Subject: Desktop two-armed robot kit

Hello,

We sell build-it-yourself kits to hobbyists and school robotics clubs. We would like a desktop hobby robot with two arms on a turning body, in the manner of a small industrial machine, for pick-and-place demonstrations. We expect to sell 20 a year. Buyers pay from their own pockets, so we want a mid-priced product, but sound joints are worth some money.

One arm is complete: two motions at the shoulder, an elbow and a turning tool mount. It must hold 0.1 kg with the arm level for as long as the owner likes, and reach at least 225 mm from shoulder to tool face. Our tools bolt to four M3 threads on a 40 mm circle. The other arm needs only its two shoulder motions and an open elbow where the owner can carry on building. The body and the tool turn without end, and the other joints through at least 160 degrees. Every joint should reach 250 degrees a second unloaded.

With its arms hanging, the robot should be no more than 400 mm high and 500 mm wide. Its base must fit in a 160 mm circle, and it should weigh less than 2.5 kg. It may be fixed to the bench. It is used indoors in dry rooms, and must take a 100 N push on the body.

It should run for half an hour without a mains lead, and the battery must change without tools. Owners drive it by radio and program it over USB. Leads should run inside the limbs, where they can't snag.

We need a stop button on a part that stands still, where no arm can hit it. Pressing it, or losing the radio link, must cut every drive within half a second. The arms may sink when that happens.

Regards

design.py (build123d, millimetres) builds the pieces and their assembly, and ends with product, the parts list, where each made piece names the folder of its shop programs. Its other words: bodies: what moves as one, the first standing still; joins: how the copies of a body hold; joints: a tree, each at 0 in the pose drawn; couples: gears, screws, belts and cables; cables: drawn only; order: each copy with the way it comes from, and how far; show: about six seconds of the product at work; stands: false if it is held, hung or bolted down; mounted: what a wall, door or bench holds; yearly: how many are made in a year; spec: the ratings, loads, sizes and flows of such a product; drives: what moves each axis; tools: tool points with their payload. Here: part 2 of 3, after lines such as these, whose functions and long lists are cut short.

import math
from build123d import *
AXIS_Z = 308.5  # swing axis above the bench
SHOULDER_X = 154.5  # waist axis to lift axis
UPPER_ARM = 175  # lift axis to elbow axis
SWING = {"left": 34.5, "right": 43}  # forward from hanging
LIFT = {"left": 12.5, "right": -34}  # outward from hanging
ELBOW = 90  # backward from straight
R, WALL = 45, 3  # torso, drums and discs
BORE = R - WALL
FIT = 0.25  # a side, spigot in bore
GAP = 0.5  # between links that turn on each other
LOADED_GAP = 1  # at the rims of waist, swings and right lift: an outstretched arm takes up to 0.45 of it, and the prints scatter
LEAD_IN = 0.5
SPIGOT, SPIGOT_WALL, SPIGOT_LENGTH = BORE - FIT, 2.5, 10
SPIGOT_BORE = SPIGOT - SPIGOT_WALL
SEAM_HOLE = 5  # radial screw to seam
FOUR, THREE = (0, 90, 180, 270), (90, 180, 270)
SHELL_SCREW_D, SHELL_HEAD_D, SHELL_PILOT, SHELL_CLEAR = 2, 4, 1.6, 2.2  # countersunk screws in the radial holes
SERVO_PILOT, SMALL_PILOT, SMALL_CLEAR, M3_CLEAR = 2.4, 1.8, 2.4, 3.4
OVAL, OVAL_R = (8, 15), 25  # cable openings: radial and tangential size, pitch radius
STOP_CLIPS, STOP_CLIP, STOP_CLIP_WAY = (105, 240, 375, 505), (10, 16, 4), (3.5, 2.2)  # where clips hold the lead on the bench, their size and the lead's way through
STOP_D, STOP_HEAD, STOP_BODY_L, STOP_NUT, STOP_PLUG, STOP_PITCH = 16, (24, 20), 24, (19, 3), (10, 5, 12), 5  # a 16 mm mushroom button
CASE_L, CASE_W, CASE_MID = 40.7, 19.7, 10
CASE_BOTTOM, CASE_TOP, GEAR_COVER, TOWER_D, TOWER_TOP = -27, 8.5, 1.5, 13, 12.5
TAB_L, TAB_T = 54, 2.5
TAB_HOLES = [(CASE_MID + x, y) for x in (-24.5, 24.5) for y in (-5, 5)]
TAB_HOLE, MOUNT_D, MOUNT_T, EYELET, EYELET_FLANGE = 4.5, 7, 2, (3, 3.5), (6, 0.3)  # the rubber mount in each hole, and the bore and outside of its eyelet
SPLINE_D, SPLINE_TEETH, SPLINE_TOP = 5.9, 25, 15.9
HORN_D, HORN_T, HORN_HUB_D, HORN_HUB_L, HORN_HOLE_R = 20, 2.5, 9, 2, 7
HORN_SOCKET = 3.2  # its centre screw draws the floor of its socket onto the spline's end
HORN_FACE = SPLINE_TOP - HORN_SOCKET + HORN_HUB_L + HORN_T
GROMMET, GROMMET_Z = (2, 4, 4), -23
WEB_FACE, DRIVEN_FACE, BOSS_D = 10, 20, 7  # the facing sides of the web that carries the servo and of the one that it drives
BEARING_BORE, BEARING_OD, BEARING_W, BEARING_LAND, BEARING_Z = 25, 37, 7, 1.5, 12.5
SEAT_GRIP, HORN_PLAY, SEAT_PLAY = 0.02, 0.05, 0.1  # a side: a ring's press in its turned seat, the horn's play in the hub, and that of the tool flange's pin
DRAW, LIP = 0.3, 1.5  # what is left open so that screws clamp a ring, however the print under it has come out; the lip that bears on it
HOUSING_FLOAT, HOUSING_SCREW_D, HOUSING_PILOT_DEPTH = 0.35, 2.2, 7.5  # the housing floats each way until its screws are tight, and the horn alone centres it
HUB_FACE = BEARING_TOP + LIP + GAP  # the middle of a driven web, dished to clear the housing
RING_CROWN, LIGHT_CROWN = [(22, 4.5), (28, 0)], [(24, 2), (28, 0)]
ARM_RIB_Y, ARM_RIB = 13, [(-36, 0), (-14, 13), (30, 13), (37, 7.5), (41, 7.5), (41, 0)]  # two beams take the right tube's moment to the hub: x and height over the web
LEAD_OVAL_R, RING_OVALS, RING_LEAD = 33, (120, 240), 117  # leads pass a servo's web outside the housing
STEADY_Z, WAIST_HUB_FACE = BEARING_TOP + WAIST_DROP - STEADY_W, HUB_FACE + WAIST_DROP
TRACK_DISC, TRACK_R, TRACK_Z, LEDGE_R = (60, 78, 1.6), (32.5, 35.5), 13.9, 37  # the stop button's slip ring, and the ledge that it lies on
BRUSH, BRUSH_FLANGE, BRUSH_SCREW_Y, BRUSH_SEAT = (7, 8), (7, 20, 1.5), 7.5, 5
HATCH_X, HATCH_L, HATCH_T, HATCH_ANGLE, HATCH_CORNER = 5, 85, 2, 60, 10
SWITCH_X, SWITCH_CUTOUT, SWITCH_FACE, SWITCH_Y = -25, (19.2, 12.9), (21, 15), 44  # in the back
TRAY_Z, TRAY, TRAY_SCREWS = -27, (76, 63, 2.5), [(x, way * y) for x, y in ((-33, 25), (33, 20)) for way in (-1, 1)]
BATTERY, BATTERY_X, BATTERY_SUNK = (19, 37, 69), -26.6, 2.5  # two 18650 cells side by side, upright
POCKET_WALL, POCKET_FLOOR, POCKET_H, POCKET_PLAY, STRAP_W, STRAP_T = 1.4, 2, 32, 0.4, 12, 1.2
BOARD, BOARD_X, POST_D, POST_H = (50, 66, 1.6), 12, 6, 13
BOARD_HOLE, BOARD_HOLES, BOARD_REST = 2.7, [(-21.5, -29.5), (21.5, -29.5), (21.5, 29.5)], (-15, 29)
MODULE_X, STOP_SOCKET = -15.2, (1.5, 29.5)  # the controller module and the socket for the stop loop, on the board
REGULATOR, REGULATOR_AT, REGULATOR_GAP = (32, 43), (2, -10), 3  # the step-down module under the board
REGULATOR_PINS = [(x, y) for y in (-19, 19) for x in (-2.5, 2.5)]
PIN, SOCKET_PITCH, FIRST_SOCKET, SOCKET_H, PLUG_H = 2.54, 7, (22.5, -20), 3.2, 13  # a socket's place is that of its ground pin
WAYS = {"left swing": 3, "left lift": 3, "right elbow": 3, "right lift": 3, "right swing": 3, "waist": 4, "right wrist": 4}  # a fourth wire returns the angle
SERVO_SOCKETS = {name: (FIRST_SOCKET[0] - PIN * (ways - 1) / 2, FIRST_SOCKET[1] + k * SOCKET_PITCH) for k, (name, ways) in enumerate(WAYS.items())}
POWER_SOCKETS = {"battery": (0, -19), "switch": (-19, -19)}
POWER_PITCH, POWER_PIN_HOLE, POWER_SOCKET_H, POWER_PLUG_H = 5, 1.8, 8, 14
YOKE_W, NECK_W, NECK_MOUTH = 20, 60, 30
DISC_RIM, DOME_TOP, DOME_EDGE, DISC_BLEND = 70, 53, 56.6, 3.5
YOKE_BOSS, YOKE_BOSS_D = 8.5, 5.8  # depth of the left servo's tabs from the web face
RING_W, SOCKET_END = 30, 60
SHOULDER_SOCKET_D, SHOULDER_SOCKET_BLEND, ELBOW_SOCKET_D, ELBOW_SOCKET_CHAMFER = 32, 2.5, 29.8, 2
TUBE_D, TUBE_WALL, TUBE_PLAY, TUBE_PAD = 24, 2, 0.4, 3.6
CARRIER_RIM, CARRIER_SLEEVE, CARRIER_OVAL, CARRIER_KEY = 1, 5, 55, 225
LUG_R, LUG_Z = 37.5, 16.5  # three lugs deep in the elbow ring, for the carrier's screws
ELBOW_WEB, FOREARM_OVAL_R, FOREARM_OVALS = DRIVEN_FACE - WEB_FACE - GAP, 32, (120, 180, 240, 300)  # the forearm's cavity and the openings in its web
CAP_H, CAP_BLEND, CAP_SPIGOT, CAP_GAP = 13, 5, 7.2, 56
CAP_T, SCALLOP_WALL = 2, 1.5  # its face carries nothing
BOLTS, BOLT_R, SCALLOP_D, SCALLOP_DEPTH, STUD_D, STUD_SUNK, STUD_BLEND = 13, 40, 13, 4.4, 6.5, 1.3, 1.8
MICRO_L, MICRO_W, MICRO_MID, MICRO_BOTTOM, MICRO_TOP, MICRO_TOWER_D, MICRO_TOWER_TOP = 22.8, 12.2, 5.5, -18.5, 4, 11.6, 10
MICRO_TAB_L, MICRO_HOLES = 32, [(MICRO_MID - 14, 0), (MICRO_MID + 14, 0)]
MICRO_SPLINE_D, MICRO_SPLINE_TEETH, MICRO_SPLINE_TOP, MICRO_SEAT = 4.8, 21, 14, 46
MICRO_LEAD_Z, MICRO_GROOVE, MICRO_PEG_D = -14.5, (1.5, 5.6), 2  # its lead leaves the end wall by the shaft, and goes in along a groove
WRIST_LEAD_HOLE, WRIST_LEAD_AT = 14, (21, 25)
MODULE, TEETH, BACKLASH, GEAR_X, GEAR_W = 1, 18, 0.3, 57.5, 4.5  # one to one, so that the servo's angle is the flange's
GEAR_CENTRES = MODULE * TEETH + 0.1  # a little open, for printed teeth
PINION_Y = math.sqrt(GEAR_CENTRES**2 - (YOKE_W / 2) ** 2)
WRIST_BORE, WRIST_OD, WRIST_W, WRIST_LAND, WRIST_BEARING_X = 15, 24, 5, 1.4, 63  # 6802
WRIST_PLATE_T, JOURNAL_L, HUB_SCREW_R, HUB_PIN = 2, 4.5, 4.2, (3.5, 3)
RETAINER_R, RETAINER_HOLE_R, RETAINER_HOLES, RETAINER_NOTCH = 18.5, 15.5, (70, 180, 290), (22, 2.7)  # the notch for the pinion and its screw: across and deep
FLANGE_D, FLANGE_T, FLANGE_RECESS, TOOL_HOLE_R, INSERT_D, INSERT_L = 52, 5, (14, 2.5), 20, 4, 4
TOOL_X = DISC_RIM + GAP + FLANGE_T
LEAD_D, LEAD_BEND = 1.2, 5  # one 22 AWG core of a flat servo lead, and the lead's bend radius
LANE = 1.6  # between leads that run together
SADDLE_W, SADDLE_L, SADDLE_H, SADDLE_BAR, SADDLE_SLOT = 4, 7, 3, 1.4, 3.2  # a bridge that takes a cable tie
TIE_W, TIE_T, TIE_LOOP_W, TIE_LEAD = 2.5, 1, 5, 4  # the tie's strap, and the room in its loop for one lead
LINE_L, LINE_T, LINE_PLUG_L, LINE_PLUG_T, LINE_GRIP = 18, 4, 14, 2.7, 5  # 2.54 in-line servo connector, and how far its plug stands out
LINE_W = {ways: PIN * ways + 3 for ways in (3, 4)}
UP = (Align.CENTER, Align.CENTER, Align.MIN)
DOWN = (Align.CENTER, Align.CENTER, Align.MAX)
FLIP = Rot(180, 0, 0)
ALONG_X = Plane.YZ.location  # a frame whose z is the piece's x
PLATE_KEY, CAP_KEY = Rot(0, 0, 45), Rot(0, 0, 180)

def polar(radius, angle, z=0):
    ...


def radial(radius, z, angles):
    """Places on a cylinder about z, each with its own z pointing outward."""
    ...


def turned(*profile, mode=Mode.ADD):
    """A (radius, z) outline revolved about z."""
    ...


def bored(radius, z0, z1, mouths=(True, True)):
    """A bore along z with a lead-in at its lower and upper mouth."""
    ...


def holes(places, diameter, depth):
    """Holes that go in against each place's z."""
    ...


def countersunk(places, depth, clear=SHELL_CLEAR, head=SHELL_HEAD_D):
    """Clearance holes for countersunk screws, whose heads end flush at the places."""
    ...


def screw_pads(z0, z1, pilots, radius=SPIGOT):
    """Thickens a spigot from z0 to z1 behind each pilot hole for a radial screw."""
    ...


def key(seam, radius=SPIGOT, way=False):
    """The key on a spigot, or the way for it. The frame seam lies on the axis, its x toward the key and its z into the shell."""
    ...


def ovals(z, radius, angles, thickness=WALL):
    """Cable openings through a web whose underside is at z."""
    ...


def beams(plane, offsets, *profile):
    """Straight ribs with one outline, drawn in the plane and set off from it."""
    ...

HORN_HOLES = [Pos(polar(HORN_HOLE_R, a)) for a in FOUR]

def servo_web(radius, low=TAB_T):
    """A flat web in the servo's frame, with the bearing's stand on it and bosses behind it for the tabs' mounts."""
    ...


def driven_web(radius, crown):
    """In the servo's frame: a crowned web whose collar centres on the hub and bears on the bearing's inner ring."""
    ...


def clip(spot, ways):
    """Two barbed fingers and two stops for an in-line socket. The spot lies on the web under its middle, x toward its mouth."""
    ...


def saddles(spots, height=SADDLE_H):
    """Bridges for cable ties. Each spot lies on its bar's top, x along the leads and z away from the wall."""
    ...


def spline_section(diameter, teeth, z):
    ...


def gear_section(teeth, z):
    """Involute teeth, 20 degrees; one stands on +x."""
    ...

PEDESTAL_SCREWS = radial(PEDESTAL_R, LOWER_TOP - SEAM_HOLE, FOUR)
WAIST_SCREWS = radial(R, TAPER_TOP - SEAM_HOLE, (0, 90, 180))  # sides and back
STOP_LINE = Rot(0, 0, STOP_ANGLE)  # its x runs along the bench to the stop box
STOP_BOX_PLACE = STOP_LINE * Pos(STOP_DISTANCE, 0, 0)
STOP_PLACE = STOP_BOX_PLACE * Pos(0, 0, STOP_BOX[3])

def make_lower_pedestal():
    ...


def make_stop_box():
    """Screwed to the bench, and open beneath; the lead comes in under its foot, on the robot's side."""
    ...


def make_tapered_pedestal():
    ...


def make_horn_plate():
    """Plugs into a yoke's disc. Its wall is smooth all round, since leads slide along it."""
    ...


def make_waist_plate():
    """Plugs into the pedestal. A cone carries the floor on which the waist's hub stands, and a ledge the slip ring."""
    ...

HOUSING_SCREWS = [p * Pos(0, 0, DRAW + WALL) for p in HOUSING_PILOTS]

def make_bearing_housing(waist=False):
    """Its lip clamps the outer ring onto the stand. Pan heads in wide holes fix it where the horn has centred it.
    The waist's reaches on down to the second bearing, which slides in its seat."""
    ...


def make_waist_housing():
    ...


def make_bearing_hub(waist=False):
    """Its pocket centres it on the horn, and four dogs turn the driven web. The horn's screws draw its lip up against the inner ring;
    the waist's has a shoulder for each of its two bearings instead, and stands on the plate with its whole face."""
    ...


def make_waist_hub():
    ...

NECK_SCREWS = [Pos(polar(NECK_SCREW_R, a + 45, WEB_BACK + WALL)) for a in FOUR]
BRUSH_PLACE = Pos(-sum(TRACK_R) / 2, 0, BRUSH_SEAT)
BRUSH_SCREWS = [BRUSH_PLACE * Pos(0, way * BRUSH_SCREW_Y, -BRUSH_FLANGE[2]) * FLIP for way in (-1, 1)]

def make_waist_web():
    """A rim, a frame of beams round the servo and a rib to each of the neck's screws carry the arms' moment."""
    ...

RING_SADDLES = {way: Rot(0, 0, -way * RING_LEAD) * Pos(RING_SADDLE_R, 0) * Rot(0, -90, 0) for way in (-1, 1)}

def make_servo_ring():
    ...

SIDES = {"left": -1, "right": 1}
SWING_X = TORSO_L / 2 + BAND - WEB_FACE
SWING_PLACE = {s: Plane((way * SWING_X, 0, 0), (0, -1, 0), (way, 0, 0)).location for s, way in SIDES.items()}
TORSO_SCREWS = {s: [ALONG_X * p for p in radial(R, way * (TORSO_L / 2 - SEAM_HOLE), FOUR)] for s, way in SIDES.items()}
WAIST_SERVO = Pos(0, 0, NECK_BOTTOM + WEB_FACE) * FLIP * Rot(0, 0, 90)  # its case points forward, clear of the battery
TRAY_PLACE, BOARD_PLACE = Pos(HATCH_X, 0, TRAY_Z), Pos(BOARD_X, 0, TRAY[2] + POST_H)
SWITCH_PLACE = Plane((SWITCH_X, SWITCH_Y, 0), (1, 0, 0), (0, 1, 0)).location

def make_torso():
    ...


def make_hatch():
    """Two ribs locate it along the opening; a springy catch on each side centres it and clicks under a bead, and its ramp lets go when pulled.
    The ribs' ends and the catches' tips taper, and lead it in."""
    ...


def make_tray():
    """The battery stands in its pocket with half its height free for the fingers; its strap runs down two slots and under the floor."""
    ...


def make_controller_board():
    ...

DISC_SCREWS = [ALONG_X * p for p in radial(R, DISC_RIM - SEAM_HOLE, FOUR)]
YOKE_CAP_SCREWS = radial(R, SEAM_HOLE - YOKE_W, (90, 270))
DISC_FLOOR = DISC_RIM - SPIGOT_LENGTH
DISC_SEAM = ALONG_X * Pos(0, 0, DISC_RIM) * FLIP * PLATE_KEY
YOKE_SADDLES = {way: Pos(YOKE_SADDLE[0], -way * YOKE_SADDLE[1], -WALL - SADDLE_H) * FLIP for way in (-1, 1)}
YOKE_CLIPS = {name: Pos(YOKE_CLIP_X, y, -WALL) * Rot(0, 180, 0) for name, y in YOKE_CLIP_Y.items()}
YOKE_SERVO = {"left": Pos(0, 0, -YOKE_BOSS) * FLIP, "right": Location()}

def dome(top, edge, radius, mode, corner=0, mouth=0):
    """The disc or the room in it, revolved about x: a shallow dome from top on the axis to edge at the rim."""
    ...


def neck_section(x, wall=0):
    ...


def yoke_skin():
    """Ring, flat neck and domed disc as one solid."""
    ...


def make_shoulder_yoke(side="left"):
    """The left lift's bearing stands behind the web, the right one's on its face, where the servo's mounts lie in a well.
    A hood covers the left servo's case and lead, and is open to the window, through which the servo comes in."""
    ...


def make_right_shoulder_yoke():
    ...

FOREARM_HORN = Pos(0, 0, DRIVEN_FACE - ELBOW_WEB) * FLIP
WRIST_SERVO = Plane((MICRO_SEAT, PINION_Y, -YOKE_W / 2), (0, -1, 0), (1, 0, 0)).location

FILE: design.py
def make_forearm():
    """The servo's lead goes in beside it along a groove, so the tab at that end sits on a peg."""
    skin, web = yoke_skin(), driven_web(BORE + 1, LIGHT_CROWN)
    with BuildPart() as piece:
        add(skin)
        bored(BORE, -YOKE_W, 0)
        with Locations(FOREARM_HORN):
            add(web)
        ovals(-ELBOW_WEB - WALL, FOREARM_OVAL_R, FOREARM_OVALS)
        holes([Pos(WRIST_LEAD_AT)], WRIST_LEAD_HOLE, YOKE_W)
        dome(DOME_TOP + WALL, DISC_FLOOR, BORE, Mode.SUBTRACT, mouth=LEAD_IN)
        extrude(neck_section(MICRO_SEAT, WALL), DISC_FLOOR - MICRO_SEAT, mode=Mode.SUBTRACT)
        with BuildSketch(Plane(WRIST_SERVO)):
            with Locations((MICRO_MID, 0)):
                RectangleRounded(MICRO_TAB_L + 0.8, MICRO_W + 0.8, 3)
        extrude(amount=DISC_FLOOR - MICRO_SEAT, mode=Mode.SUBTRACT)
        with Locations(WRIST_SERVO * Pos(MICRO_MID, 0, 0)):
            Box(MICRO_L + 2 * FIT, MICRO_W + 2 * FIT, 1 - MICRO_BOTTOM, align=DOWN, mode=Mode.SUBTRACT)
        with Locations(WRIST_SERVO * Pos(0, 0, GEAR_X - MICRO_SEAT - 1)):
            Cylinder(MODULE * (TEETH / 2 + 2), GEAR_W, align=UP, mode=Mode.SUBTRACT)
        with Locations(WRIST_SERVO * Pos(MICRO_MID - MICRO_L / 2, 0, 0)):
            Box(2 * MICRO_GROOVE[0], MICRO_GROOVE[1], WALL - MICRO_BOTTOM, align=DOWN, mode=Mode.SUBTRACT)
        with Locations(WRIST_SERVO * Pos(MICRO_HOLES[0])):
            Cylinder(MICRO_PEG_D / 2, TAB_T, align=UP)
        holes([WRIST_SERVO * Pos(MICRO_HOLES[1])], SMALL_PILOT, 8)
        key(DISC_SEAM, way=True)
        key(Pos(0, 0, -YOKE_W) * CAP_KEY, way=True)
        countersunk(DISC_SCREWS + YOKE_CAP_SCREWS, WALL + 1)
    return piece.part


# ---- Upper arm
RING_CAP_SCREWS = radial(R, RING_W - SEAM_HOLE, THREE)
SOCKET_PLACE = Pos(0, 0, RING_W / 2) * ALONG_X
SHOULDER_CROSS_SCREWS = [SOCKET_PLACE * p for p in radial(RING_W / 2, SOCKET_END - SEAM_HOLE, (90, 270))]
ELBOW_CROSS_SCREWS = [SOCKET_PLACE * p for p in radial(ELBOW_SOCKET_D / 2, SOCKET_END - SEAM_HOLE, (0, 180))]


def socket_bore(key_angle):
    """The tube's seat with its key, and the cable way behind its shoulder."""
    seat, way = (TUBE_D + TUBE_PLAY) / 2, TUBE_D / 2 - TUBE_WALL
    with BuildSketch(Plane.XY.offset(RING_W / 2)) as section:
        Polygon((BORE - 4, 0), (BORE - 4, way), (R, way), (R, seat), (SOCKET_END - LEAD_IN, seat), (SOCKET_END, seat + LEAD_IN), (SOCKET_END, 0), align=None)
    revolve(section.sketch, Axis((0, 0, RING_W / 2), (1, 0, 0)), mode=Mode.SUBTRACT)
    key(SOCKET_PLACE * Pos(0, 0, R) * Rot(0, 0, key_angle), TUBE_D / 2 - 0.5)


RING_HORN = {"left": Pos(0, 0, YOKE_W + GAP + RING_W - YOKE_BOSS) * FLIP, "right": Pos(0, 0, -LOADED_GAP)}


def make_upper_arm_ring(side="left"):
    """The left lift's bearing sits in its shallow cavity, the right one's in its deep one."""
    web = driven_web(BORE + 1, {"left": LIGHT_CROWN, "right": RING_CROWN}[side])
    with BuildPart() as piece:
        with Locations(Pos(0, 0, RING_W / 2) * Rot(0, 0, 180)):
            Cylinder(R, 2 * RING_W)
        with Locations(SOCKET_PLACE):
            Cylinder(SHOULDER_SOCKET_D / 2, SOCKET_END, align=UP)
        fillet([e for e in piece.edges() if e.geom_type == GeomType.BSPLINE or e.center().X > SOCKET_END - 1], SHOULDER_SOCKET_BLEND)
        Box(3 * R, 3 * R, RING_W, align=UP, mode=Mode.INTERSECT)
        bored(BORE, 0, RING_W)
        with Locations(RING_HORN[side]):
            add(web)
        if side == "left":
            ovals(0, OVAL_R, FOUR, RING_W)
        else:
            beams(Plane.XZ, (-ARM_RIB_Y, ARM_RIB_Y), *[(x, DRIVEN_FACE + WALL - LOADED_GAP + h) for x, h in ARM_RIB])
        socket_bore(0)
        key(Pos(0, 0, RING_W) * CAP_KEY * FLIP, way=True)
        countersunk(RING_CAP_SCREWS + SHOULDER_CROSS_SCREWS, WALL + 1)
    return piece.part


def make_right_upper_arm_ring():
    return make_upper_arm_ring("right")


CARRIER_SEAM = Rot(0, 0, CARRIER_KEY)
LUG_SCREWS = [Rot(0, 0, a) * Pos(LUG_R, 0, LUG_Z + WALL) for a in THREE]


def make_elbow_ring():
    with BuildPart() as piece:
        with Locations(SOCKET_PLACE):
            Cylinder(ELBOW_SOCKET_D / 2, SOCKET_END, align=UP)
        chamfer(piece.faces().sort_by(Axis.X)[-1].edges(), ELBOW_SOCKET_CHAMFER)
        Cylinder(R, RING_W, rotation=(0, 0, 135), align=UP)
        bored(BORE, 0, RING_W)
        socket_bore(270)
        with Locations(*LUG_SCREWS):
            Cylinder(BOSS_D / 2, WALL, align=DOWN)
            Box(BORE + 1 - LUG_R, BOSS_D, WALL, align=(Align.MIN, Align.CENTER, Align.MAX))
        holes(LUG_SCREWS, M3_CLEAR, WALL)
        key(CARRIER_SEAM, way=True)
        key(Pos(0, 0, RING_W) * CAP_KEY * FLIP, way=True)
        countersunk(RING_CAP_SCREWS + ELBOW_CROSS_SCREWS, WALL + 1)
    return piece.part


TUBE_L, TUBE_HOLE_Z = UPPER_ARM - 2 * R, SOCKET_END - SEAM_HOLE - R
TUBE_HOLES = [hole for z in (TUBE_HOLE_Z, TUBE_L - TUBE_HOLE_Z) for hole in radial(TUBE_D / 2, z, (90, 270))]


def make_arm_tube():
    """Each end is bedded in epoxy, which fills the socket's play so that the tube cannot rock; a key and two cross screws set its place and lock it."""
    outer, inner = TUBE_D / 2, TUBE_D / 2 - TUBE_WALL
    with BuildPart() as piece:
        turned((inner, 0), (outer - LEAD_IN, 0), (outer, LEAD_IN), (outer, TUBE_L - LEAD_IN), (outer - LEAD_IN, TUBE_L), (inner, TUBE_L))
        for end in (Location(), Pos(0, 0, TUBE_L) * FLIP):
            with BuildSketch(Plane(end * Plane.YZ.location)):  # pads for the cross screws
                Polygon((inner + 1, 0), (inner - TUBE_PAD, TUBE_PAD + 1), (inner - TUBE_PAD, TUBE_HOLE_Z + 3), (inner + 1, TUBE_HOLE_Z + TUBE_PAD + 4), align=None)
                mirror(about=Plane.YZ)
            extrude(amount=WALL, both=True)
            key(end, inner + 1, way=True)
        holes(TUBE_HOLES, SHELL_PILOT, TUBE_WALL + TUBE_PAD)
    return piece.part


ELBOW_SERVO = Pos(0, 0, WEB_FACE - CARRIER_RIM) * FLIP
CARRIER_Y, CARRIER_SADDLE_X, CARRIER_CLIP_X = 27.5, 8.5, -10  # the leads' line on each side of the servo
CARRIER_SADDLES = [Pos(CARRIER_SADDLE_X, way * CARRIER_Y, WEB_FACE - WALL - SADDLE_H) * FLIP for way in (-1, 1)]
CARRIER_CLIPS = {"right elbow": Pos(CARRIER_CLIP_X, -CARRIER_Y, WEB_FACE - WALL) * Rot(0, 180, 0), "right wrist": Pos(CARRIER_CLIP_X, CARRIER_Y, WEB_FACE - WALL) * FLIP}


def make_elbow_carrier():
    """In its servo's frame. A key clocks it, and three screws through the elbow ring's lugs draw its rim tight."""
    seat, in_ring = WEB_FACE - CARRIER_RIM, ELBOW_SERVO.inverse()
    low, legs = seat - CARRIER_SLEEVE, [in_ring * screw * Pos(0, 0, -WALL - DRAW) for screw in LUG_SCREWS]
    with BuildPart() as piece:
        turned((R, WEB_FACE), (R, seat), (SPIGOT, seat), (SPIGOT, low + LEAD_IN), (SPIGOT - LEAD_IN, low), (SPIGOT_BORE, low), (SPIGOT_BORE, WEB_FACE))
        servo_web(SPIGOT_BORE)
        key(in_ring * CARRIER_SEAM)
        with Locations(*legs):
            Cylinder(BOSS_D / 2, LUG_Z - DRAW, align=DOWN)
        holes(legs, SERVO_PILOT, HOUSING_PILOT_DEPTH)
        ovals(WEB_FACE - WALL, LEAD_OVAL_R, (CARRIER_OVAL,))
        saddles(CARRIER_SADDLES)
        for name, spot in CARRIER_CLIPS.items():
            clip(spot, WAYS[name])
    return piece.part


CAP_PILOTS = radial(SPIGOT, -SEAM_HOLE, THREE)


def make_drum_cap():
    """Thirteen mock bolts round its edge; the spigot is open on one side for the cables."""
    bolts = [Rot(0, 0, 360 * k / BOLTS) * Pos(BOLT_R, 0, CAP_H) for k in range(BOLTS)]
    with BuildPart() as backing:  # behind each scallop
        turned((0, -CAP_T / 2), (SCALLOP_D / 2 + SCALLOP_WALL, -CAP_T / 2), (SCALLOP_D / 2 + SCALLOP_WALL, -CAP_T), (SCALLOP_D / 2 - LEAD_IN, -SCALLOP_DEPTH - SCALLOP_WALL),
               (0, -SCALLOP_DEPTH - SCALLOP_WALL))
        with Locations((-BOLT_R, 0, 0)):
            Cylinder(BORE + 1, CAP_H, mode=Mode.INTERSECT)
    with BuildPart() as piece:
        with BuildSketch(Plane.XZ) as section:
            Polygon((0, CAP_H), (R, CAP_H), (R, 0), (SPIGOT, 0), (SPIGOT, LEAD_IN - CAP_SPIGOT), (SPIGOT - LEAD_IN, -CAP_SPIGOT), (SPIGOT_BORE, -CAP_SPIGOT),
                    (SPIGOT_BORE, 1.5), (BORE, 4.5), (BORE, CAP_H - 2 * CAP_T), (BORE - CAP_T, CAP_H - CAP_T), (0, CAP_H - CAP_T), align=None)
            fillet(section.vertices().sort_by_distance((R, CAP_H))[0], CAP_BLEND)
        revolve(axis=Axis.Z)
        with Locations(*bolts):
            add(backing.part)
        with Locations((R, 0, 0)):
            Box(R, CAP_GAP, CAP_SPIGOT, align=DOWN, mode=Mode.SUBTRACT)
        key(CAP_KEY * FLIP)
        screw_pads(-CAP_SPIGOT, 0, CAP_PILOTS)
        with BuildPart(mode=Mode.PRIVATE) as scallop:
            Sphere(SCALLOP_D / 2, rotation=(0, 0, 180))
            split(bisect_by=Plane.XY.offset(-SCALLOP_DEPTH))
            with BuildPart(mode=Mode.SUBTRACT) as stud:
                with Locations((0, 0, -STUD_SUNK)):
                    Cylinder(STUD_D / 2, SCALLOP_D, align=DOWN)
                fillet(stud.edges().sort_by(Axis.Z)[-1], STUD_BLEND)
        with Locations(*bolts):
            add(scallop.part, mode=Mode.SUBTRACT)
    return piece.part


# ---- Wrist, z along the forearm from the elbow axis
HUB_SCREWS = [Pos(polar(HUB_SCREW_R, a, TOOL_X - FLANGE_RECESS[1])) for a in (0, 120, 240)]
WRIST_PILOTS = radial(SPIGOT, DISC_RIM - SEAM_HOLE, FOUR)
MESH_ANGLE = math.degrees(math.atan2(YOKE_W / 2, PINION_Y))
RETAINER_SCREWS = [Pos(polar(RETAINER_HOLE_R, a - MESH_ANGLE, DISC_RIM)) for a in RETAINER_HOLES]
PINION_AXIS = polar(GEAR_CENTRES, -MESH_ANGLE)
TOOL_HOLES = [Pos(polar(TOOL_HOLE_R, a + 45, TOOL_X)) for a in FOUR]


def make_wrist_plate():
    """Closes the disc; the bearing's outer ring bears on its inner face."""
    land, back = WRIST_OD / 2 - WRIST_LAND, DISC_RIM - WRIST_PLATE_T
    with BuildPart() as piece:
        turned((land, DISC_RIM), (SPIGOT, DISC_RIM), (SPIGOT, DISC_FLOOR + LEAD_IN), (SPIGOT - LEAD_IN, DISC_FLOOR), (SPIGOT_BORE, DISC_FLOOR), (SPIGOT_BORE, back), (land, back))
        countersunk(RETAINER_SCREWS, WRIST_PLATE_T)
        key(ALONG_X.inverse() * DISC_SEAM)
        screw_pads(DISC_FLOOR + 1, back, WRIST_PILOTS)
    return piece.part


def retainer_inside():
    """The (radius, z) outline of the wrist retainer's bore, from its mouth on."""
    seat, land, mouth = WRIST_OD / 2 - SEAT_GRIP, WRIST_OD / 2 - WRIST_LAND, WRIST_BEARING_X + WRIST_W
    return [(seat + LEAD_IN, mouth), (seat, mouth - LEAD_IN), (seat, WRIST_BEARING_X), (land, WRIST_BEARING_X), (land, WRIST_BEARING_X - LIP)]


def make_wrist_retainer():
    """Holds the bearing's outer ring in its seat and against the wrist plate; it is notched for the pinion."""
    inside = retainer_inside()
    mouth, low = inside[0][1], inside[-1][1]
    with BuildPart() as piece:
        turned(*inside, (RETAINER_R, low), (RETAINER_R, mouth))
        holes([Pos(PINION_AXIS + Vector(0, 0, low)) * FLIP], *RETAINER_NOTCH)
        holes(RETAINER_SCREWS, SHELL_PILOT, DISC_RIM - low)
    return piece.part


def make_wrist_pinion():
    """In its servo's frame."""
    low = GEAR_X - MICRO_SEAT
    with BuildPart() as piece:
        extrude(gear_section(TEETH, low), GEAR_W)
        # teeth this fine print blurred, and the brass spline cuts them clean as its screw draws it in
        extrude(spline_section(MICRO_SPLINE_D, MICRO_SPLINE_TEETH, low), MICRO_SPLINE_TOP - low, mode=Mode.SUBTRACT)
        holes([Pos(0, 0, low + GEAR_W)], SMALL_CLEAR, GEAR_W)
    return piece.part


def wheel_outside():
    """The (radius, z) outline of the wrist wheel's blank, from the journal's end on."""
    journal, land, tip, end = WRIST_BORE / 2 + SEAT_GRIP, WRIST_BORE / 2 + WRIST_LAND, MODULE * (TEETH / 2 + 1), WRIST_BEARING_X + JOURNAL_L
    return [(journal - LEAD_IN, end), (journal, end - LEAD_IN), (journal, WRIST_BEARING_X), (land, WRIST_BEARING_X), (land, WRIST_BEARING_X - GAP), (tip, WRIST_BEARING_X - GAP), (tip, GEAR_X)]


def make_wrist_wheel():
    """Its tooth gaps run out through the shoulder for the bearing's inner ring."""
    journal, land, end = wheel_outside()[:3], WRIST_BORE / 2 + WRIST_LAND, WRIST_BEARING_X + JOURNAL_L
    with BuildPart() as piece:
        extrude(gear_section(TEETH, GEAR_X), WRIST_BEARING_X - GEAR_X)
        turned((land, WRIST_BEARING_X - GAP), (R, WRIST_BEARING_X - GAP), (R, WRIST_BEARING_X), (land, WRIST_BEARING_X), mode=Mode.SUBTRACT)
        turned((0, end), *journal, (0, WRIST_BEARING_X))
        holes(HUB_SCREWS, SMALL_PILOT, TOOL_X - GEAR_X)
        bored(HUB_PIN[0] / 2 + SEAT_PLAY, GEAR_X, end, (False, True))
    return piece.part


def make_tool_flange():
    """A pin centres it in the wheel; its three screws clamp the bearing's inner ring between the two."""
    pin, land, shoulder, back = HUB_PIN[0] / 2, WRIST_BORE / 2 + WRIST_LAND, WRIST_BEARING_X + WRIST_W, TOOL_X - FLANGE_T
    end = shoulder - HUB_PIN[1]
    with BuildPart() as piece:
        turned((0, end), (pin - LEAD_IN, end), (pin, end + LEAD_IN), (pin, shoulder), (land, shoulder), (land, back),
               (FLANGE_D / 2, back), (FLANGE_D / 2, TOOL_X - LEAD_IN), (FLANGE_D / 2 - LEAD_IN, TOOL_X), (0, TOOL_X))
        bored(FLANGE_RECESS[0] / 2, TOOL_X - FLANGE_RECESS[1], TOOL_X, (False, True))
        holes(HUB_SCREWS, SMALL_CLEAR, TOOL_X - end)
        holes(TOOL_HOLES, INSERT_D, FLANGE_T)
    return piece.part


# ---- Bought parts
def make_servo_case():
    """The holes in its tabs are open at the ends, where the rubber mounts are pushed in."""
    with BuildPart() as piece:
        with BuildSketch(Plane.XY.offset(CASE_BOTTOM)):
            with Locations((CASE_MID, 0)):
                RectangleRounded(CASE_L, CASE_W, 1)
        extrude(amount=CASE_TOP - CASE_BOTTOM)
        with BuildSketch() as tabs:
            with Locations((CASE_MID, 0)):
                Rectangle(TAB_L, CASE_W - 1)
            chamfer(tabs.vertices(), 1.5)
            with Locations(*TAB_HOLES):
                Circle(TAB_HOLE / 2, mode=Mode.SUBTRACT)
            with Locations((CASE_MID, 0)), GridLocations(TAB_L, 2 * TAB_HOLES[1][1], 2, 2):
                Rectangle(TAB_HOLE, TAB_HOLE - 1, mode=Mode.SUBTRACT)
        extrude(amount=TAB_T)
        with Locations((CASE_MID - 3, 0, CASE_TOP)):
            Box(CASE_L - 8, CASE_W - 2, GEAR_COVER, align=UP)
        Cylinder(TOWER_D / 2, TOWER_TOP, align=UP)
        with Locations((CASE_MID - CASE_L / 2, 0, GROMMET_Z)):
            Box(2 * GROMMET[0], *GROMMET[1:])
        holes([Pos(0, 0, TOWER_TOP)], SPLINE_D + 0.1, TOWER_TOP - TAB_T)
    return piece.part


def make_servo_mount():
    """A rubber grommet, from the face that its eyelet's flange bears on."""
    bore, neck, rim, top = EYELET[1] / 2, TAB_HOLE / 2, MOUNT_D / 2, TAB_T + 2 * MOUNT_T
    with BuildPart() as piece:
        turned((bore, 0), (rim, 0), (rim, MOUNT_T), (neck, MOUNT_T), (neck, top - MOUNT_T), (rim, top - MOUNT_T), (rim, top), (bore, top))
    return piece.part


def make_mount_eyelet():
    """The screw clamps it on the boss, and so cannot crush the rubber."""
    bore, tube, rim, top = EYELET[0] / 2, EYELET[1] / 2, EYELET_FLANGE[0] / 2, TAB_T + 2 * MOUNT_T
    with BuildPart() as piece:
        turned((bore, -EYELET_FLANGE[1]), (rim, -EYELET_FLANGE[1]), (rim, 0), (tube, 0), (tube, top), (bore, top))
    return piece.part


def servo_output(diameter, teeth, low, neck, top, screw):
    with BuildPart() as piece:
        with Locations((0, 0, low)):
            Cylinder(diameter / 2, neck - low, align=UP)
        extrude(spline_section(diameter, teeth, neck), top - neck)
        holes([Pos(0, 0, top)], screw, 2 * screw)
    return piece.part


def make_servo_output():
    return servo_output(SPLINE_D, SPLINE_TEETH, TAB_T, TOWER_TOP, SPLINE_TOP, 3)


def make_micro_servo_case():
    with BuildPart() as piece:
        with Locations((MICRO_MID, 0, MICRO_BOTTOM)):
            Box(MICRO_L, MICRO_W, MICRO_TOP - MICRO_BOTTOM, align=UP)
        with BuildSketch():
            with Locations((MICRO_MID, 0)):
                RectangleRounded(MICRO_TAB_L, MICRO_W, 3)
            with Locations(*MICRO_HOLES):
                Circle(SMALL_CLEAR / 2, mode=Mode.SUBTRACT)
        extrude(amount=TAB_T)
        with BuildSketch():
            Circle(MICRO_TOWER_D / 2)
            with Locations((MICRO_TOWER_D / 2, 0)):
                Circle(MICRO_TOWER_D / 4)
        extrude(amount=MICRO_TOWER_TOP)
        with Locations((MICRO_MID - MICRO_L / 2, 0, MICRO_LEAD_Z)):  # the root of its lead, folded down
            Box(2 * LEAD_D, WAYS["right wrist"] * LEAD_D, 2 * LEAD_D)
        holes([Pos(0, 0, MICRO_TOWER_TOP)], MICRO_SPLINE_D + 0.1, MICRO_TOWER_TOP - TAB_T)
    return piece.part


def make_micro_servo_output():
    return servo_output(MICRO_SPLINE_D, MICRO_SPLINE_TEETH, TAB_T, MICRO_TOWER_TOP + 1, MICRO_SPLINE_TOP, 2)


def make_disc_horn():
    low = HORN_FACE - HORN_T - HORN_HUB_L
    with BuildPart() as piece:
        turned((1.6, HORN_FACE), (HORN_D / 2, HORN_FACE), (HORN_D / 2, HORN_FACE - HORN_T), (HORN_HUB_D / 2, HORN_FACE - HORN_T), (HORN_HUB_D / 2, low), (1.6, low))
        extrude(spline_section(SPLINE_D, SPLINE_TEETH, low), HORN_SOCKET, mode=Mode.SUBTRACT)
        holes([Pos(0, 0, HORN_FACE) * h for h in HORN_HOLES], 3, HORN_T)
    return piece.part


def make_sleeve(bore, outside, z0, z1):
    """A bearing's ring or a threaded insert."""
    with BuildPart() as piece:
        turned((bore / 2, z0), (outside / 2, z0), (outside / 2, z1), (bore / 2, z1))
    return piece.part


def cross_recess(z, size):
    with Locations(Pos(0, 0, z), Pos(0, 0, z) * Rot(0, 0, 90)):
        Box(size, size / 4, size / 3, align=DOWN, mode=Mode.SUBTRACT)


def make_countersunk_screw(d, length):
    r, head = d / 2, d
    with BuildPart() as piece:
        turned((0, 0), (head, 0), (r, r - head), (r, 2.4 * r - length), (0.1, -length), (0, -length))
        cross_recess(0, head)
    return piece.part


def make_pan_screw(d, length, head_d, head_h, pointed=False):
    point, tip = (0.8 * d, 0.1 * d) if pointed else (0.12 * d, 0.38 * d)
    with BuildPart() as piece:
        turned((0, head_h), (0.31 * head_d, head_h), (head_d / 2, head_h / 2), (head_d / 2, 0), (d / 2, 0), (d / 2, point - length), (tip, -length), (0, -length))
        cross_recess(head_h, d)
    return piece.part


def make_cable_tie(leads):
    """As pulled round a saddle's bar and its leads."""
    height = SADDLE_BAR + TIE_LEAD + 2 * LANE * (leads > 1)
    with BuildPart() as piece:
        with BuildSketch(Plane.YZ):
            with Locations((0, height / 2 - SADDLE_BAR)):
                RectangleRounded(TIE_LOOP_W + 2 * TIE_T, height + 2 * TIE_T, TIE_T + 0.4)
                RectangleRounded(TIE_LOOP_W, height, 0.4, mode=Mode.SUBTRACT)
        extrude(amount=TIE_W / 2, both=True)
        with Locations((0, 0, height - SADDLE_BAR)):
            Box(4.5, 4.5, 3.5, align=UP)
    return piece.part


def make_battery():
    with BuildPart() as piece:
        with BuildSketch():
            SlotOverall(BATTERY[1], BATTERY[0], rotation=90)
        extrude(amount=BATTERY[2])
    return piece.part


def make_battery_strap():
    """As closed round the battery and its pocket's floor."""
    with BuildPart() as piece:
        with BuildSketch(Plane.XZ):
            with Locations((0, (BATTERY[2] - POCKET_FLOOR) / 2)):
                RectangleRounded(BATTERY[0] + 2 * STRAP_T, BATTERY[2] + POCKET_FLOOR + 2 * STRAP_T, STRAP_T)
                Rectangle(BATTERY[0], BATTERY[2] + POCKET_FLOOR, mode=Mode.SUBTRACT)
        extrude(amount=STRAP_W / 2, both=True)
    return piece.part


def make_regulator():
    """From the underside of the board, on four pins."""
    under = -REGULATOR_GAP - BOARD[2]
    with BuildPart() as piece:
        with Locations((0, 0, under)):
            Box(*REGULATOR, BOARD[2], align=UP)
            Box(14, 14, 6.5, align=DOWN)
            with GridLocations(22, 24, 2, 2):
                Cylinder(4, 7, align=DOWN)
            with Locations(*REGULATOR_PINS):
                Cylinder(POWER_PIN_HOLE / 2 - 0.05, BOARD[2] + 1 - under, align=UP)
                Box(4, 4, -under, align=UP)
    return piece.part


def make_switch():
    with BuildPart() as piece:
        Box(*SWITCH_FACE, 2, align=UP)
        Box(19, 12.7, 11, align=DOWN)
        with Locations((-3.5, 0, 0), (3.5, 0, 0)):
            Box(0.8, 4.8, 17.1, align=DOWN)
        with BuildSketch(Plane.XZ):
            Polygon((-8.3, 2), (8.3, 2), (8.3, 5.1), (-8.3, 3.1), align=None)
        extrude(amount=5, both=True)
    return piece.part


def make_stop_body():
    """From the outer face of its panel: collar, threaded barrel and two tabs."""
    with BuildPart() as piece:
        turned((0, STOP_HEAD[1] / 4), (STOP_D / 2 + 1, STOP_HEAD[1] / 4), (STOP_D / 2 + 1, 0), (STOP_D / 2, 0), (STOP_D / 2, -STOP_BODY_L / 2),
               (STOP_D / 2 - 1, -STOP_BODY_L / 2 - 1), (STOP_D / 2 - 1, -STOP_BODY_L), (0, -STOP_BODY_L))
        with Locations((0, 0, -STOP_BODY_L)), GridLocations(0, STOP_PITCH, 1, 2):
            Box(2.8, 0.5, 7, align=DOWN)
    return piece.part


def make_stop_head():
    rim, top = STOP_HEAD[0] / 2, STOP_HEAD[1]
    with BuildPart() as piece:
        turned((0, top / 4), (rim / 2, top / 4), (rim / 2, top / 2), (rim, top / 2), (rim, top), (0, top))
        fillet(piece.edges().sort_by(Axis.Z)[-1], top / 4)
    return piece.part


def make_stop_nut():
    with BuildPart() as piece:
        with BuildSketch():
            RegularPolygon(STOP_NUT[0] / 2, 6, major_radius=False)
            Circle(STOP_D / 2, mode=Mode.SUBTRACT)
        extrude(amount=-STOP_NUT[1])
    return piece.part


def make_stop_plug():
    with BuildPart() as piece:
        Box(STOP_PLUG[1], STOP_PLUG[0], STOP_PLUG[2], align=DOWN)
        with GridLocations(0, STOP_PITCH, 1, 2):
            Box(2.8, 0.46, 7.5, align=DOWN, mode=Mode.SUBTRACT)
    return piece.part


def make_bench_clip():
    """Stuck to the bench over the stop button's lead, which runs along x."""
    with BuildPart() as piece:
        Box(*STOP_CLIP, align=UP)
        Box(STOP_CLIP[0], *STOP_CLIP_WAY, align=UP, mode=Mode.SUBTRACT)
    return piece.part


def make_brush():
    """From the seat of its flange; its two sprung tips are drawn as pressed back by the tracks."""
    with BuildPart() as piece:
        Box(*BRUSH_FLANGE, align=DOWN)
        holes([Pos(0, way * BRUSH_SCREW_Y) for way in (-1, 1)], SMALL_CLEAR, BRUSH_FLANGE[2])
        Box(*BRUSH, TRACK_Z - 2 - BRUSH_SEAT, align=UP)
        with GridLocations(TRACK_R[1] - TRACK_R[0], 0, 2, 1):
            Cylinder(0.75, TRACK_Z - BRUSH_SEAT, align=UP)
    return piece.part


def make_servo_socket(ways):
    """2.54 header: a row of pins beside a wall that keys and grips the plug."""
    with BuildPart() as piece:
        Box(5.8, PIN * ways, SOCKET_H, align=UP)
        with Locations((2.4, 0)):
            Box(1, PIN * (ways - 1), 11.5, align=UP)
        with GridLocations(0, PIN, 1, ways):
            Box(0.64, 0.64, 10.5, align=UP)
    return piece.part


def make_servo_plug(ways):
    with BuildPart() as piece:
        with Locations((-0.3, 0, 0)):
            Box(4.4, PIN * ways + 0.4, PLUG_H, align=UP)
        with Locations((2.4, 0)), GridLocations(0, PIN * ways - 1, 1, 2):
            Box(1, 1.2, PLUG_H, align=UP)
        with GridLocations(0, PIN, 1, ways):
            Box(0.6, 0.6, 8, align=UP, mode=Mode.SUBTRACT)
    return piece.part

def line_plug_section(ways, shrink=0):
    """At the plug's outer end; two bevelled edges key it."""
    with BuildSketch(Plane.YZ.offset(LINE_L / 2 + LINE_GRIP)) as section:
        with Locations((0, LINE_W[ways] / 2)):
            Rectangle(LINE_PLUG_T - shrink, PIN * ways + 0.4 - shrink)
        chamfer(section.vertices().group_by(Axis.X)[0], 0.7)
    return section.sketch


def make_line_socket(ways):
    with BuildPart() as piece:
        Box(LINE_L, LINE_T, LINE_W[ways], align=UP)
        extrude(line_plug_section(ways, 0.04), -LINE_PLUG_L, mode=Mode.SUBTRACT)
    return piece.part


def make_line_plug(ways):
    with BuildPart() as piece:
        extrude(line_plug_section(ways), -LINE_PLUG_L)
    return piece.part


def xt30_section(z, wall):
    """The XT30 outline, keyed by its round end."""
    with BuildSketch(Plane.XY.offset(z)) as section:
        Rectangle(10.2 - 2 * wall, 5.2 - 2 * wall)
        fillet(section.vertices().group_by(Axis.X)[0], 2.4 - wall)
    return section.sketch


def make_power_socket():
    with BuildPart() as piece:
        extrude(xt30_section(0, 0), POWER_SOCKET_H)
        extrude(xt30_section(2, 0.6), POWER_SOCKET_H, mode=Mode.SUBTRACT)
    return piece.part


def make_power_plug():
    with BuildPart() as piece:
        extrude(xt30_section(2, 0.58), POWER_SOCKET_H - 2)
        extrude(xt30_section(POWER_SOCKET_H, 0), POWER_PLUG_H - POWER_SOCKET_H)
    return piece.part


# ---- The links' frames
TORSO = Pos(0, 0, AXIS_Z)
WAIST = TORSO * WAIST_SERVO
WAIST_HORN = Pos(WAIST.position) * FLIP
SWING_SERVO = {s: TORSO * SWING_PLACE[s] for s in SIDES}
YOKE = {s: TORSO * Rot(-SWING[s], 0, 0) * Plane((way * SHOULDER_X, 0, 0), (-way, 0, 0), (0, -1, 0)).location for s, way in SIDES.items()}
SWING_HORN = {s: YOKE[s] * Plane((SHOULDER_X - SWING_X, 0, 0), (0, 1, 0), (-1, 0, 0)).location for s in SIDES}
TUBE_ANGLE = {s: way * (90 + LIFT[s]) for s, way in SIDES.items()}
ARM = {"left": YOKE["left"] * Pos(0, 0, -YOKE_W - GAP - RING_W) * Rot(0, 0, TUBE_ANGLE["left"]), "right": YOKE["right"] * Pos(0, 0, LOADED_GAP) * Rot(0, 0, TUBE_ANGLE["right"])}
LIFT_SERVO = {s: YOKE[s] * YOKE_SERVO[s] for s in SIDES}
LIFT_HORN = {s: ARM[s] * RING_HORN[s] for s in SIDES}
ELBOW_RING = {s: ARM[s] * Plane((UPPER_ARM, RING_W / 2, RING_W / 2), (-1, 0, 0), (0, -1, 0)).location for s in SIDES}
ELBOW_CASE = ELBOW_RING["right"] * ELBOW_SERVO
FOREARM = ELBOW_RING["right"] * Pos(0, 0, -CARRIER_RIM - GAP) * Rot(0, 0, 180 - ELBOW)
ELBOW_HORN = FOREARM * FOREARM_HORN
WRIST = FOREARM * ALONG_X
WRIST_WHEEL = WRIST * Rot(0, 0, -MESH_ANGLE)
WRIST_CASE = FOREARM * WRIST_SERVO
WRIST_PINION = WRIST_CASE * Rot(0, 0, 180 / TEETH - MESH_ANGLE)
STOP_PLUG_PLACE = STOP_PLACE * Pos(0, 0, -STOP_BODY_L)
TRAY_FRAME = TORSO * TRAY_PLACE
BOARD_TOP = TRAY_FRAME * BOARD_PLACE * Pos(0, 0, BOARD[2])
BATTERY_PLACE = TRAY_FRAME * Pos(BATTERY_X, 0, -BATTERY_SUNK)
YOKE_LINES = {name: YOKE[name.split()[0]] * spot for name, spot in YOKE_CLIPS.items()}
ELBOW_LINES = {name: ELBOW_CASE * spot for name, spot in CARRIER_CLIPS.items()}


def point(frame, *p):
    return [round(v, 3) for v in (frame * Pos(*p)).position]


def heading(frame, *v):
    return [round(c, 5) for c in ((frame * Pos(*v)).position - frame.position).normalized()]


# ---- Every copy with its link and place, listed in the order in which it is fitted
copies, joins = {}, []
X, Z, BACK = (1, 0, 0), (0, 0, 1), (0, 0, -1)
PAST_PAD = [(0, 0, -9), (-2, 0, 0), (0, 0, -36)]  # a servo's way out of its carrier, clear of the screw pad behind its tabs


def places(piece):
    return [place for name, (_, place) in copies.items() if name.rpartition("-")[0] == piece]


def copy(piece, link, place):
    name = f"{piece}-{len(places(piece)) + 1}"
    copies[name] = (link, place)
    return name


def put(names, frame, way=Z, travel=40):
    return {"put": names if isinstance(names, list) else [names], "from": heading(frame, *way), "travel": travel}


def group(name, steps, frame, way=Z, travel=50):
    return [{"group": name, "steps": steps}, put("@" + name, frame, way, travel)]


def screws(piece, link, frame, spots, travel=14):
    """Screws go in along their own axes; those that are parallel share a step."""
    steps = {}
    for spot in spots:
        step = put([], frame * spot, Z, travel)
        steps.setdefault(tuple(step["from"]), step)["put"].append(copy(piece, link, frame * spot))
    return list(steps.values())


def servo_unit(kind, link, frame, driven, horn_frame, behind_web, waist=False):
    """A standard servo on its rubber mounts, from behind a carrier's web or bottom first through a yoke's window. Its horn is screwed onto the spline;
    a cartridge of hub, bearing and housing drops over the horn, and is screwed down last, where it has come to lie."""
    pair = [copy(f"{kind} case", link, frame), copy(f"{kind} output", driven, horn_frame)]
    seats = [Pos(x, y, TAB_T + MOUNT_T) * FLIP if behind_web else Pos(x, y, -MOUNT_T) for x, y in TAB_HOLES]
    mounts, eyelets = ([copy(piece, link, frame * seat) for seat in seats] for piece in ("Servo mount", "Mount eyelet"))
    dressed = [put(pair, frame), put(mounts[:2], frame, (-1, 0, 0), 10), put(mounts[2:], frame, X, 10), put(eyelets, frame * seats[0], BACK, 10)]
    servo = group(f"{pair[0]} on its mounts", dressed, frame, Z, 55)
    if behind_web:
        servo[1] = {"put": servo[1]["put"], "path": [point(Rot(*frame.orientation), *move) for move in PAST_PAD]}
    family = "Waist" if waist else "Bearing"
    hub, disc, housing = copy(f"{family} hub", driven, horn_frame), copy("Disc horn", driven, horn_frame), copy(f"{family} housing", link, frame)
    bearing = lambda name, z: [copy(f"{name} bearing {ring} ring", on, frame * Pos(0, 0, z)) for ring, on in (("outer", link), ("inner", driven))]
    rings = bearing("Joint", BEARING_Z)
    joins.extend([[rings[0], housing, "press"], [rings[1], hub, "press"]])
    cartridge = [put(hub, frame), put(rings, frame, BACK if waist else Z, 15)]
    if waist:
        steady = bearing("Steady", STEADY_Z)
        joins.append([steady[1], hub, "press"])
        cartridge.append(put(steady, frame, Z, 15))
    return pair, [*servo, *screws("Tab screw", link, frame, [seat * Pos(0, 0, TAB_T + 2 * MOUNT_T) for seat in seats], 18),
                  put(disc, frame, Z, 10), *screws("Centre screw", driven, horn_frame, [Pos(0, 0, HORN_FACE)]),
                  *group(f"{hub} cartridge", [*cartridge, put(housing, frame, Z, 40)], frame, Z, 20), *screws("Housing screw", link, frame, HOUSING_SCREWS)]


def onto_hub(driven, frame, screw="Horn screw", face=HUB_FACE):
    return screws(screw, driven, frame, [Pos(0, 0, face + WALL) * h for h in HORN_HOLES], face - WEB_FACE + WALL)


def coupled(channel, link, place, onto):
    """An in-line plug, pushed into its socket, which then goes into its clip."""
    socket, plug = (copy(f"{WAYS[channel]}-way line {half}", link, place) for half in ("socket", "plug"))
    joins.extend([[plug, socket, "press"], [socket, onto, "snap"]])
    return group(f"{socket} with plug", [put(socket, place), put(plug, place, X, 12)], place, Z, 40)


def tie(piece, link, place, onto):
    name = copy(piece, link, place)
    joins.append([name, onto, "tie"])
    return {"put": [name], "in_place": "tied"}


def cap(link, frame, ring_frame, spots):
    return [put(copy("Drum cap", link, frame), frame, Z, 20), *screws("Shell screw", link, ring_frame, spots)]


# Each lead is laid in as its joint is built, plugged and tied there; the order lists only the plugs and ties
HOME, motors = Location(), {}
TIES = {"left": "Lead tie", "right": "Bundle tie"}  # one lead runs into the left arm, three into the right
SERVOS = {"left": "Servo", "right": "Shoulder servo"}  # the right shoulder needs the stronger kind
YOKES, RINGS = {"left": "Shoulder yoke", "right": "Right shoulder yoke"}, {"left": "Upper-arm ring", "right": "Right upper-arm ring"}
order = [put(copy("Lower pedestal", "pedestal", HOME), HOME),
         put(copy("Tapered pedestal", "pedestal", HOME), HOME), *screws("Shell screw", "pedestal", HOME, PEDESTAL_SCREWS)]

motors["waist"], unit = servo_unit("Waist servo", "torso", WAIST, "pedestal", WAIST_HORN, True, waist=True)
unit = [put(copy("Waist web", "torso", WAIST), WAIST), put(copy("Slip ring brush", "torso", WAIST * BRUSH_PLACE), WAIST, BACK, 15), *screws("Brush screw", "torso", WAIST, BRUSH_SCREWS), *unit]
plate = [put(copy("Waist plate", "pedestal", WAIST_HORN), WAIST), put(copy("Slip ring disc", "pedestal", WAIST_HORN), WAIST, BACK, 10)]
joins.append(["Slip ring disc-1", "Waist plate-1", "glue"])
torso_steps = [put(copy("Torso", "torso", TORSO), TORSO), *group("waist unit", unit, WAIST), *screws("Servo screw", "torso", WAIST, NECK_SCREWS, 18),
               *group("waist plate", plate, WAIST, Z, 40), *onto_hub("pedestal", WAIST_HORN, "Waist screw", WAIST_HUB_FACE)]
for side, way in SIDES.items():
    yoke, frame = f"{side} yoke", SWING_SERVO[side]
    ring = copy("Servo ring", "torso", frame)
    motors[f"{side} swing"], unit = servo_unit(SERVOS[side], "torso", frame, yoke, SWING_HORN[side], True)
    unit = [put(ring, frame), *unit, tie(TIES[side], "torso", frame * RING_SADDLES[way], ring),
            put(copy("Swing plate", yoke, SWING_HORN[side]), frame, Z, 20), *onto_hub(yoke, SWING_HORN[side])]
    torso_steps += [*group(f"{side} swing unit", unit, frame), *screws("Shell screw", "torso", TORSO, TORSO_SCREWS[side])]
order += [*group("torso", torso_steps, HOME), *screws("Shell screw", "pedestal", HOME, WAIST_SCREWS),
          # The stop lead has come out through the pedestal's hole before it is plugged in
          *group("stop box", [put(copy("Stop box", "pedestal", STOP_BOX_PLACE), STOP_PLACE),
                              put([copy(f"Stop button {part}", "pedestal", STOP_PLACE) for part in ("body", "head")], STOP_PLACE),
                              put(copy("Stop button nut", "pedestal", STOP_PLACE * Pos(0, 0, -WALL)), STOP_PLACE, BACK, 30),
                              put(copy("Stop button plug", "pedestal", STOP_PLUG_PLACE), STOP_PLACE, BACK, 12)], STOP_PLACE),
          put([copy("Bench clip", "pedestal", STOP_LINE * Pos(x, 0, 0)) for x in STOP_CLIPS], HOME)]
joins.append(["Stop button plug-1", "Stop button body-1", "press"])

for side, way in SIDES.items():
    yoke, arm = f"{side} yoke", f"{side} arm"
    motors[f"{side} lift"], unit = servo_unit(SERVOS[side], yoke, LIFT_SERVO[side], arm, LIFT_HORN[side], False)
    ring, tube, elbow = copy(RINGS[side], arm, ARM[side]), copy("Arm tube", arm, ARM[side] * SOCKET_PLACE * Pos(0, 0, R)), copy("Elbow ring", arm, ELBOW_RING[side])
    joins += [[tube, ring, "glue"], [tube, elbow, "glue"]]
    arm_steps = [put(ring, ARM[side]), put(tube, ARM[side], X, 25), *screws("Shell screw", arm, ARM[side], SHOULDER_CROSS_SCREWS),
                 put(elbow, ARM[side], X, 25), *screws("Shell screw", arm, ELBOW_RING[side], ELBOW_CROSS_SCREWS)]
    shell = copy(YOKES[side], yoke, YOKE[side])
    order += [*group(yoke, [put(shell, YOKE[side]), *unit], SWING_HORN[side], Z, 25), *screws("Shell screw", yoke, YOKE[side], DISC_SCREWS),
              tie(TIES[side], yoke, YOKE[side] * YOKE_SADDLES[way], shell), *coupled(f"{side} lift", yoke, YOKE_LINES[f"{side} lift"], shell),
              *group(arm, arm_steps, LIFT_HORN[side], Z, 25), *onto_hub(arm, LIFT_HORN[side])]
# The extensions to the elbow run down the right tube before they are plugged in
order += [step for name in ELBOW_LINES for step in coupled(name, "right yoke", YOKE_LINES[name], "Right shoulder yoke-1")]
order += cap("right yoke", YOKE["right"] * Pos(0, 0, -YOKE_W) * FLIP, YOKE["right"], YOKE_CAP_SCREWS)
order += cap("right arm", ARM["right"] * Pos(0, 0, RING_W), ARM["right"], RING_CAP_SCREWS)

motors["right elbow"], unit = servo_unit("Servo", "right arm", ELBOW_CASE, "forearm", ELBOW_HORN, True)
carrier = copy("Elbow carrier", "right arm", ELBOW_CASE)
order += [*group("elbow unit", [put(carrier, ELBOW_CASE), *unit], ELBOW_CASE, Z, 42), *screws("Carrier screw", "right arm", ELBOW_RING["right"], LUG_SCREWS, 25)]

motors["wrist roll"] = [copy("Wrist servo case", "forearm", WRIST_CASE), copy("Wrist servo output", "wrist pinion", WRIST_PINION)]
wrist_rings = [copy(f"Wrist bearing {ring} ring", on, WRIST * Pos(0, 0, WRIST_BEARING_X)) for ring, on in (("outer", "forearm"), ("inner", "tool flange"))]
flange_steps = [put(copy("Tool flange", "tool flange", WRIST_WHEEL), WRIST), *screws("Tool insert", "tool flange", WRIST_WHEEL, TOOL_HOLES)]
wrist_steps = [put(copy("Wrist retainer", "forearm", WRIST), WRIST), put(wrist_rings, WRIST, Z, 15), put(copy("Wrist plate", "forearm", WRIST), WRIST, Z, 15),
               *screws("Shell screw", "forearm", WRIST, RETAINER_SCREWS), put(copy("Wrist wheel", "tool flange", WRIST_WHEEL), WRIST, BACK, 15),
               *group("tool flange", flange_steps, WRIST, Z, 15), *screws("Flange screw", "tool flange", WRIST_WHEEL, HUB_SCREWS)]
forearm_steps = [put(copy("Forearm", "forearm", FOREARM), FOREARM), put(motors["wrist roll"], WRIST), *screws("Wrist screw", "forearm", WRIST_CASE, [Pos(*MICRO_HOLES[1], TAB_T)]),
                 put(copy("Wrist pinion", "wrist pinion", WRIST_PINION), WRIST, Z, 20), *screws("Pinion screw", "wrist pinion", WRIST_PINION, [Pos(0, 0, GEAR_X + GEAR_W - MICRO_SEAT)]),
                 *group("wrist unit", wrist_steps, WRIST, Z, 20), *screws("Shell screw", "forearm", FOREARM, DISC_SCREWS)]
joins += [[wrist_rings[0], "Wrist retainer-1", "press"], [wrist_rings[1], "Wrist wheel-1", "press"]]
joins += [[f"Tool insert-{k + 1}", "Tool flange-1", "press"] for k in range(len(TOOL_HOLES))]  # knurled, and melted in with a hot iron
order += [*group("forearm", forearm_steps, ELBOW_HORN, Z, 20), *onto_hub("forearm", ELBOW_HORN)]
# The wrist servo's lead has come through the carrier's oval with the forearm: only now are the elbow's leads plugged and tied, and its cap shut
order += [*[step for name, place in ELBOW_LINES.items() for step in coupled(name, "right arm", place, carrier)],
          *[tie(kind, "right arm", ELBOW_CASE * spot, carrier) for kind, spot in zip(TIES.values(), CARRIER_SADDLES)]]
order += cap("right arm", ELBOW_RING["right"] * Pos(0, 0, RING_W), ELBOW_RING["right"], RING_CAP_SCREWS[1:])  # two screws: the third hole lies under the forearm's disc
order += cap("forearm", FOREARM * Pos(0, 0, -YOKE_W) * FLIP, FOREARM, YOKE_CAP_SCREWS)

on_board = lambda at, z=0: BOARD_TOP * Pos(*at, z) * Rot(0, 0, 90)
board = copy("Controller board", "torso", TRAY_FRAME * BOARD_PLACE)
regulator = copy("Servo regulator", "torso", TRAY_FRAME * BOARD_PLACE * Pos(REGULATOR_AT))
sockets = [*[copy({3: "Servo socket", 4: "Feedback socket"}[WAYS[name]], "torso", on_board(at)) for name, at in SERVO_SOCKETS.items()],
           *[copy("Power socket", "torso", on_board(at)) for at in POWER_SOCKETS.values()], copy("Stop socket", "torso", on_board(STOP_SOCKET))]
plugs = [*[copy({3: "Servo plug", 4: "Feedback plug"}[WAYS[name]], "torso", on_board(at, SOCKET_H)) for name, at in SERVO_SOCKETS.items()],
         *[copy("Power plug", "torso", on_board(at)) for at in POWER_SOCKETS.values()], copy("Stop plug", "torso", on_board(STOP_SOCKET, SOCKET_H))]
joins += [*[[part, board, "solder"] for part in (*sockets, regulator)], *[[plug, socket, "press"] for plug, socket in zip(plugs, sockets)]]
order += [put(copy("Tray", "torso", TRAY_FRAME), HOME, Z, 80), *screws("Shell screw", "torso", TRAY_FRAME, [Pos(x, y, TRAY[2]) for x, y in TRAY_SCREWS]),
          *group("board", [put(board, HOME), put(sockets, HOME, Z, 15), put(regulator, HOME, BACK, 10)], HOME, Z, 75),
          *screws("Board screw", "torso", BOARD_TOP, [Pos(*at) for at in BOARD_HOLES]),
          put(copy("Power switch", "torso", TORSO * SWITCH_PLACE), TORSO * SWITCH_PLACE, Z, 25), put(plugs, HOME, Z, 70),
          put(copy("Battery", "torso", BATTERY_PLACE), HOME, Z, 80), tie("Battery strap", "torso", BATTERY_PLACE, "Tray-1"),
          put(copy("Hatch", "torso", TORSO * Pos(HATCH_X, 0, 0)), HOME, Z, 35)]
joins.append(["Power switch-1", "Torso-1", "snap"])  # by spring ears on its body, which are not drawn
joins.append(["Battery strap-1", "Battery-1", "tie"])
joins.append(["Hatch-1", "Torso-1", "snap"])


def fitted(piece, shape):
    return [place * shape for place in places(piece)]


if __name__ == "__main__":
    servo_case, servo_shaft = make_servo_case(), make_servo_output()
    assembly = Compound(children=[
        *fitted("Lower pedestal", make_lower_pedestal()),  # Lower pedestal
        *fitted("Stop box", make_stop_box()),  # Stop box
        *fitted("Tapered pedestal", make_tapered_pedestal()),  # Tapered pedestal
        *fitted("Waist plate", make_waist_plate()),  # Waist plate
        *fitted("Waist web", make_waist_web()),  # Waist web
        *fitted("Waist housing", make_waist_housing()),  # Waist housing
        *fitted("Waist hub", make_waist_hub()),  # Waist hub
        *fitted("Bearing housing", make_bearing_housing()),  # Bearing housing
        *fitted("Bearing hub", make_bearing_hub()),  # Bearing hub
        *fitted("Torso", make_torso()),  # Torso
        *fitted("Hatch", make_hatch()),  # Hatch
        *fitted("Tray", make_tray()),  # Tray
        *fitted("Controller board", make_controller_board()),  # Controller board
        *fitted("Servo ring", make_servo_ring()),  # Servo ring
        *fitted("Swing plate", make_horn_plate()),  # Swing plate
        *fitted("Shoulder yoke", make_shoulder_yoke()),  # Shoulder yoke
        *fitted("Right shoulder yoke", make_right_shoulder_yoke()),  # Right shoulder yoke
        *fitted("Upper-arm ring", make_upper_arm_ring()),  # Upper-arm ring
        *fitted("Right upper-arm ring", make_right_upper_arm_ring()),  # Right upper-arm ring
        *fitted("Arm tube", make_arm_tube()),  # Arm tube
        *fitted("Elbow ring", make_elbow_ring()),  # Elbow ring
        *fitted("Elbow carrier", make_elbow_carrier()),  # Elbow carrier
        *fitted("Forearm", make_forearm()),  # Forearm
        *fitted("Drum cap", make_drum_cap()),  # Drum cap
        *fitted("Wrist plate", make_wrist_plate()),  # Wrist plate
        *fitted("Wrist retainer", make_wrist_retainer()),  # Wrist retainer
        *fitted("Wrist pinion", make_wrist_pinion()),  # Wrist pinion
        *fitted("Wrist wheel", make_wrist_wheel()),  # Wrist wheel
        *fitted("Tool flange", make_tool_flange()),  # Tool flange
        *fitted("Servo case", servo_case),  # Servo case
        *fitted("Servo output", servo_shaft),  # Servo output
        *fitted("Shoulder servo case", servo_case),  # Shoulder servo case
        *fitted("Shoulder servo output", servo_shaft),  # Shoulder servo output
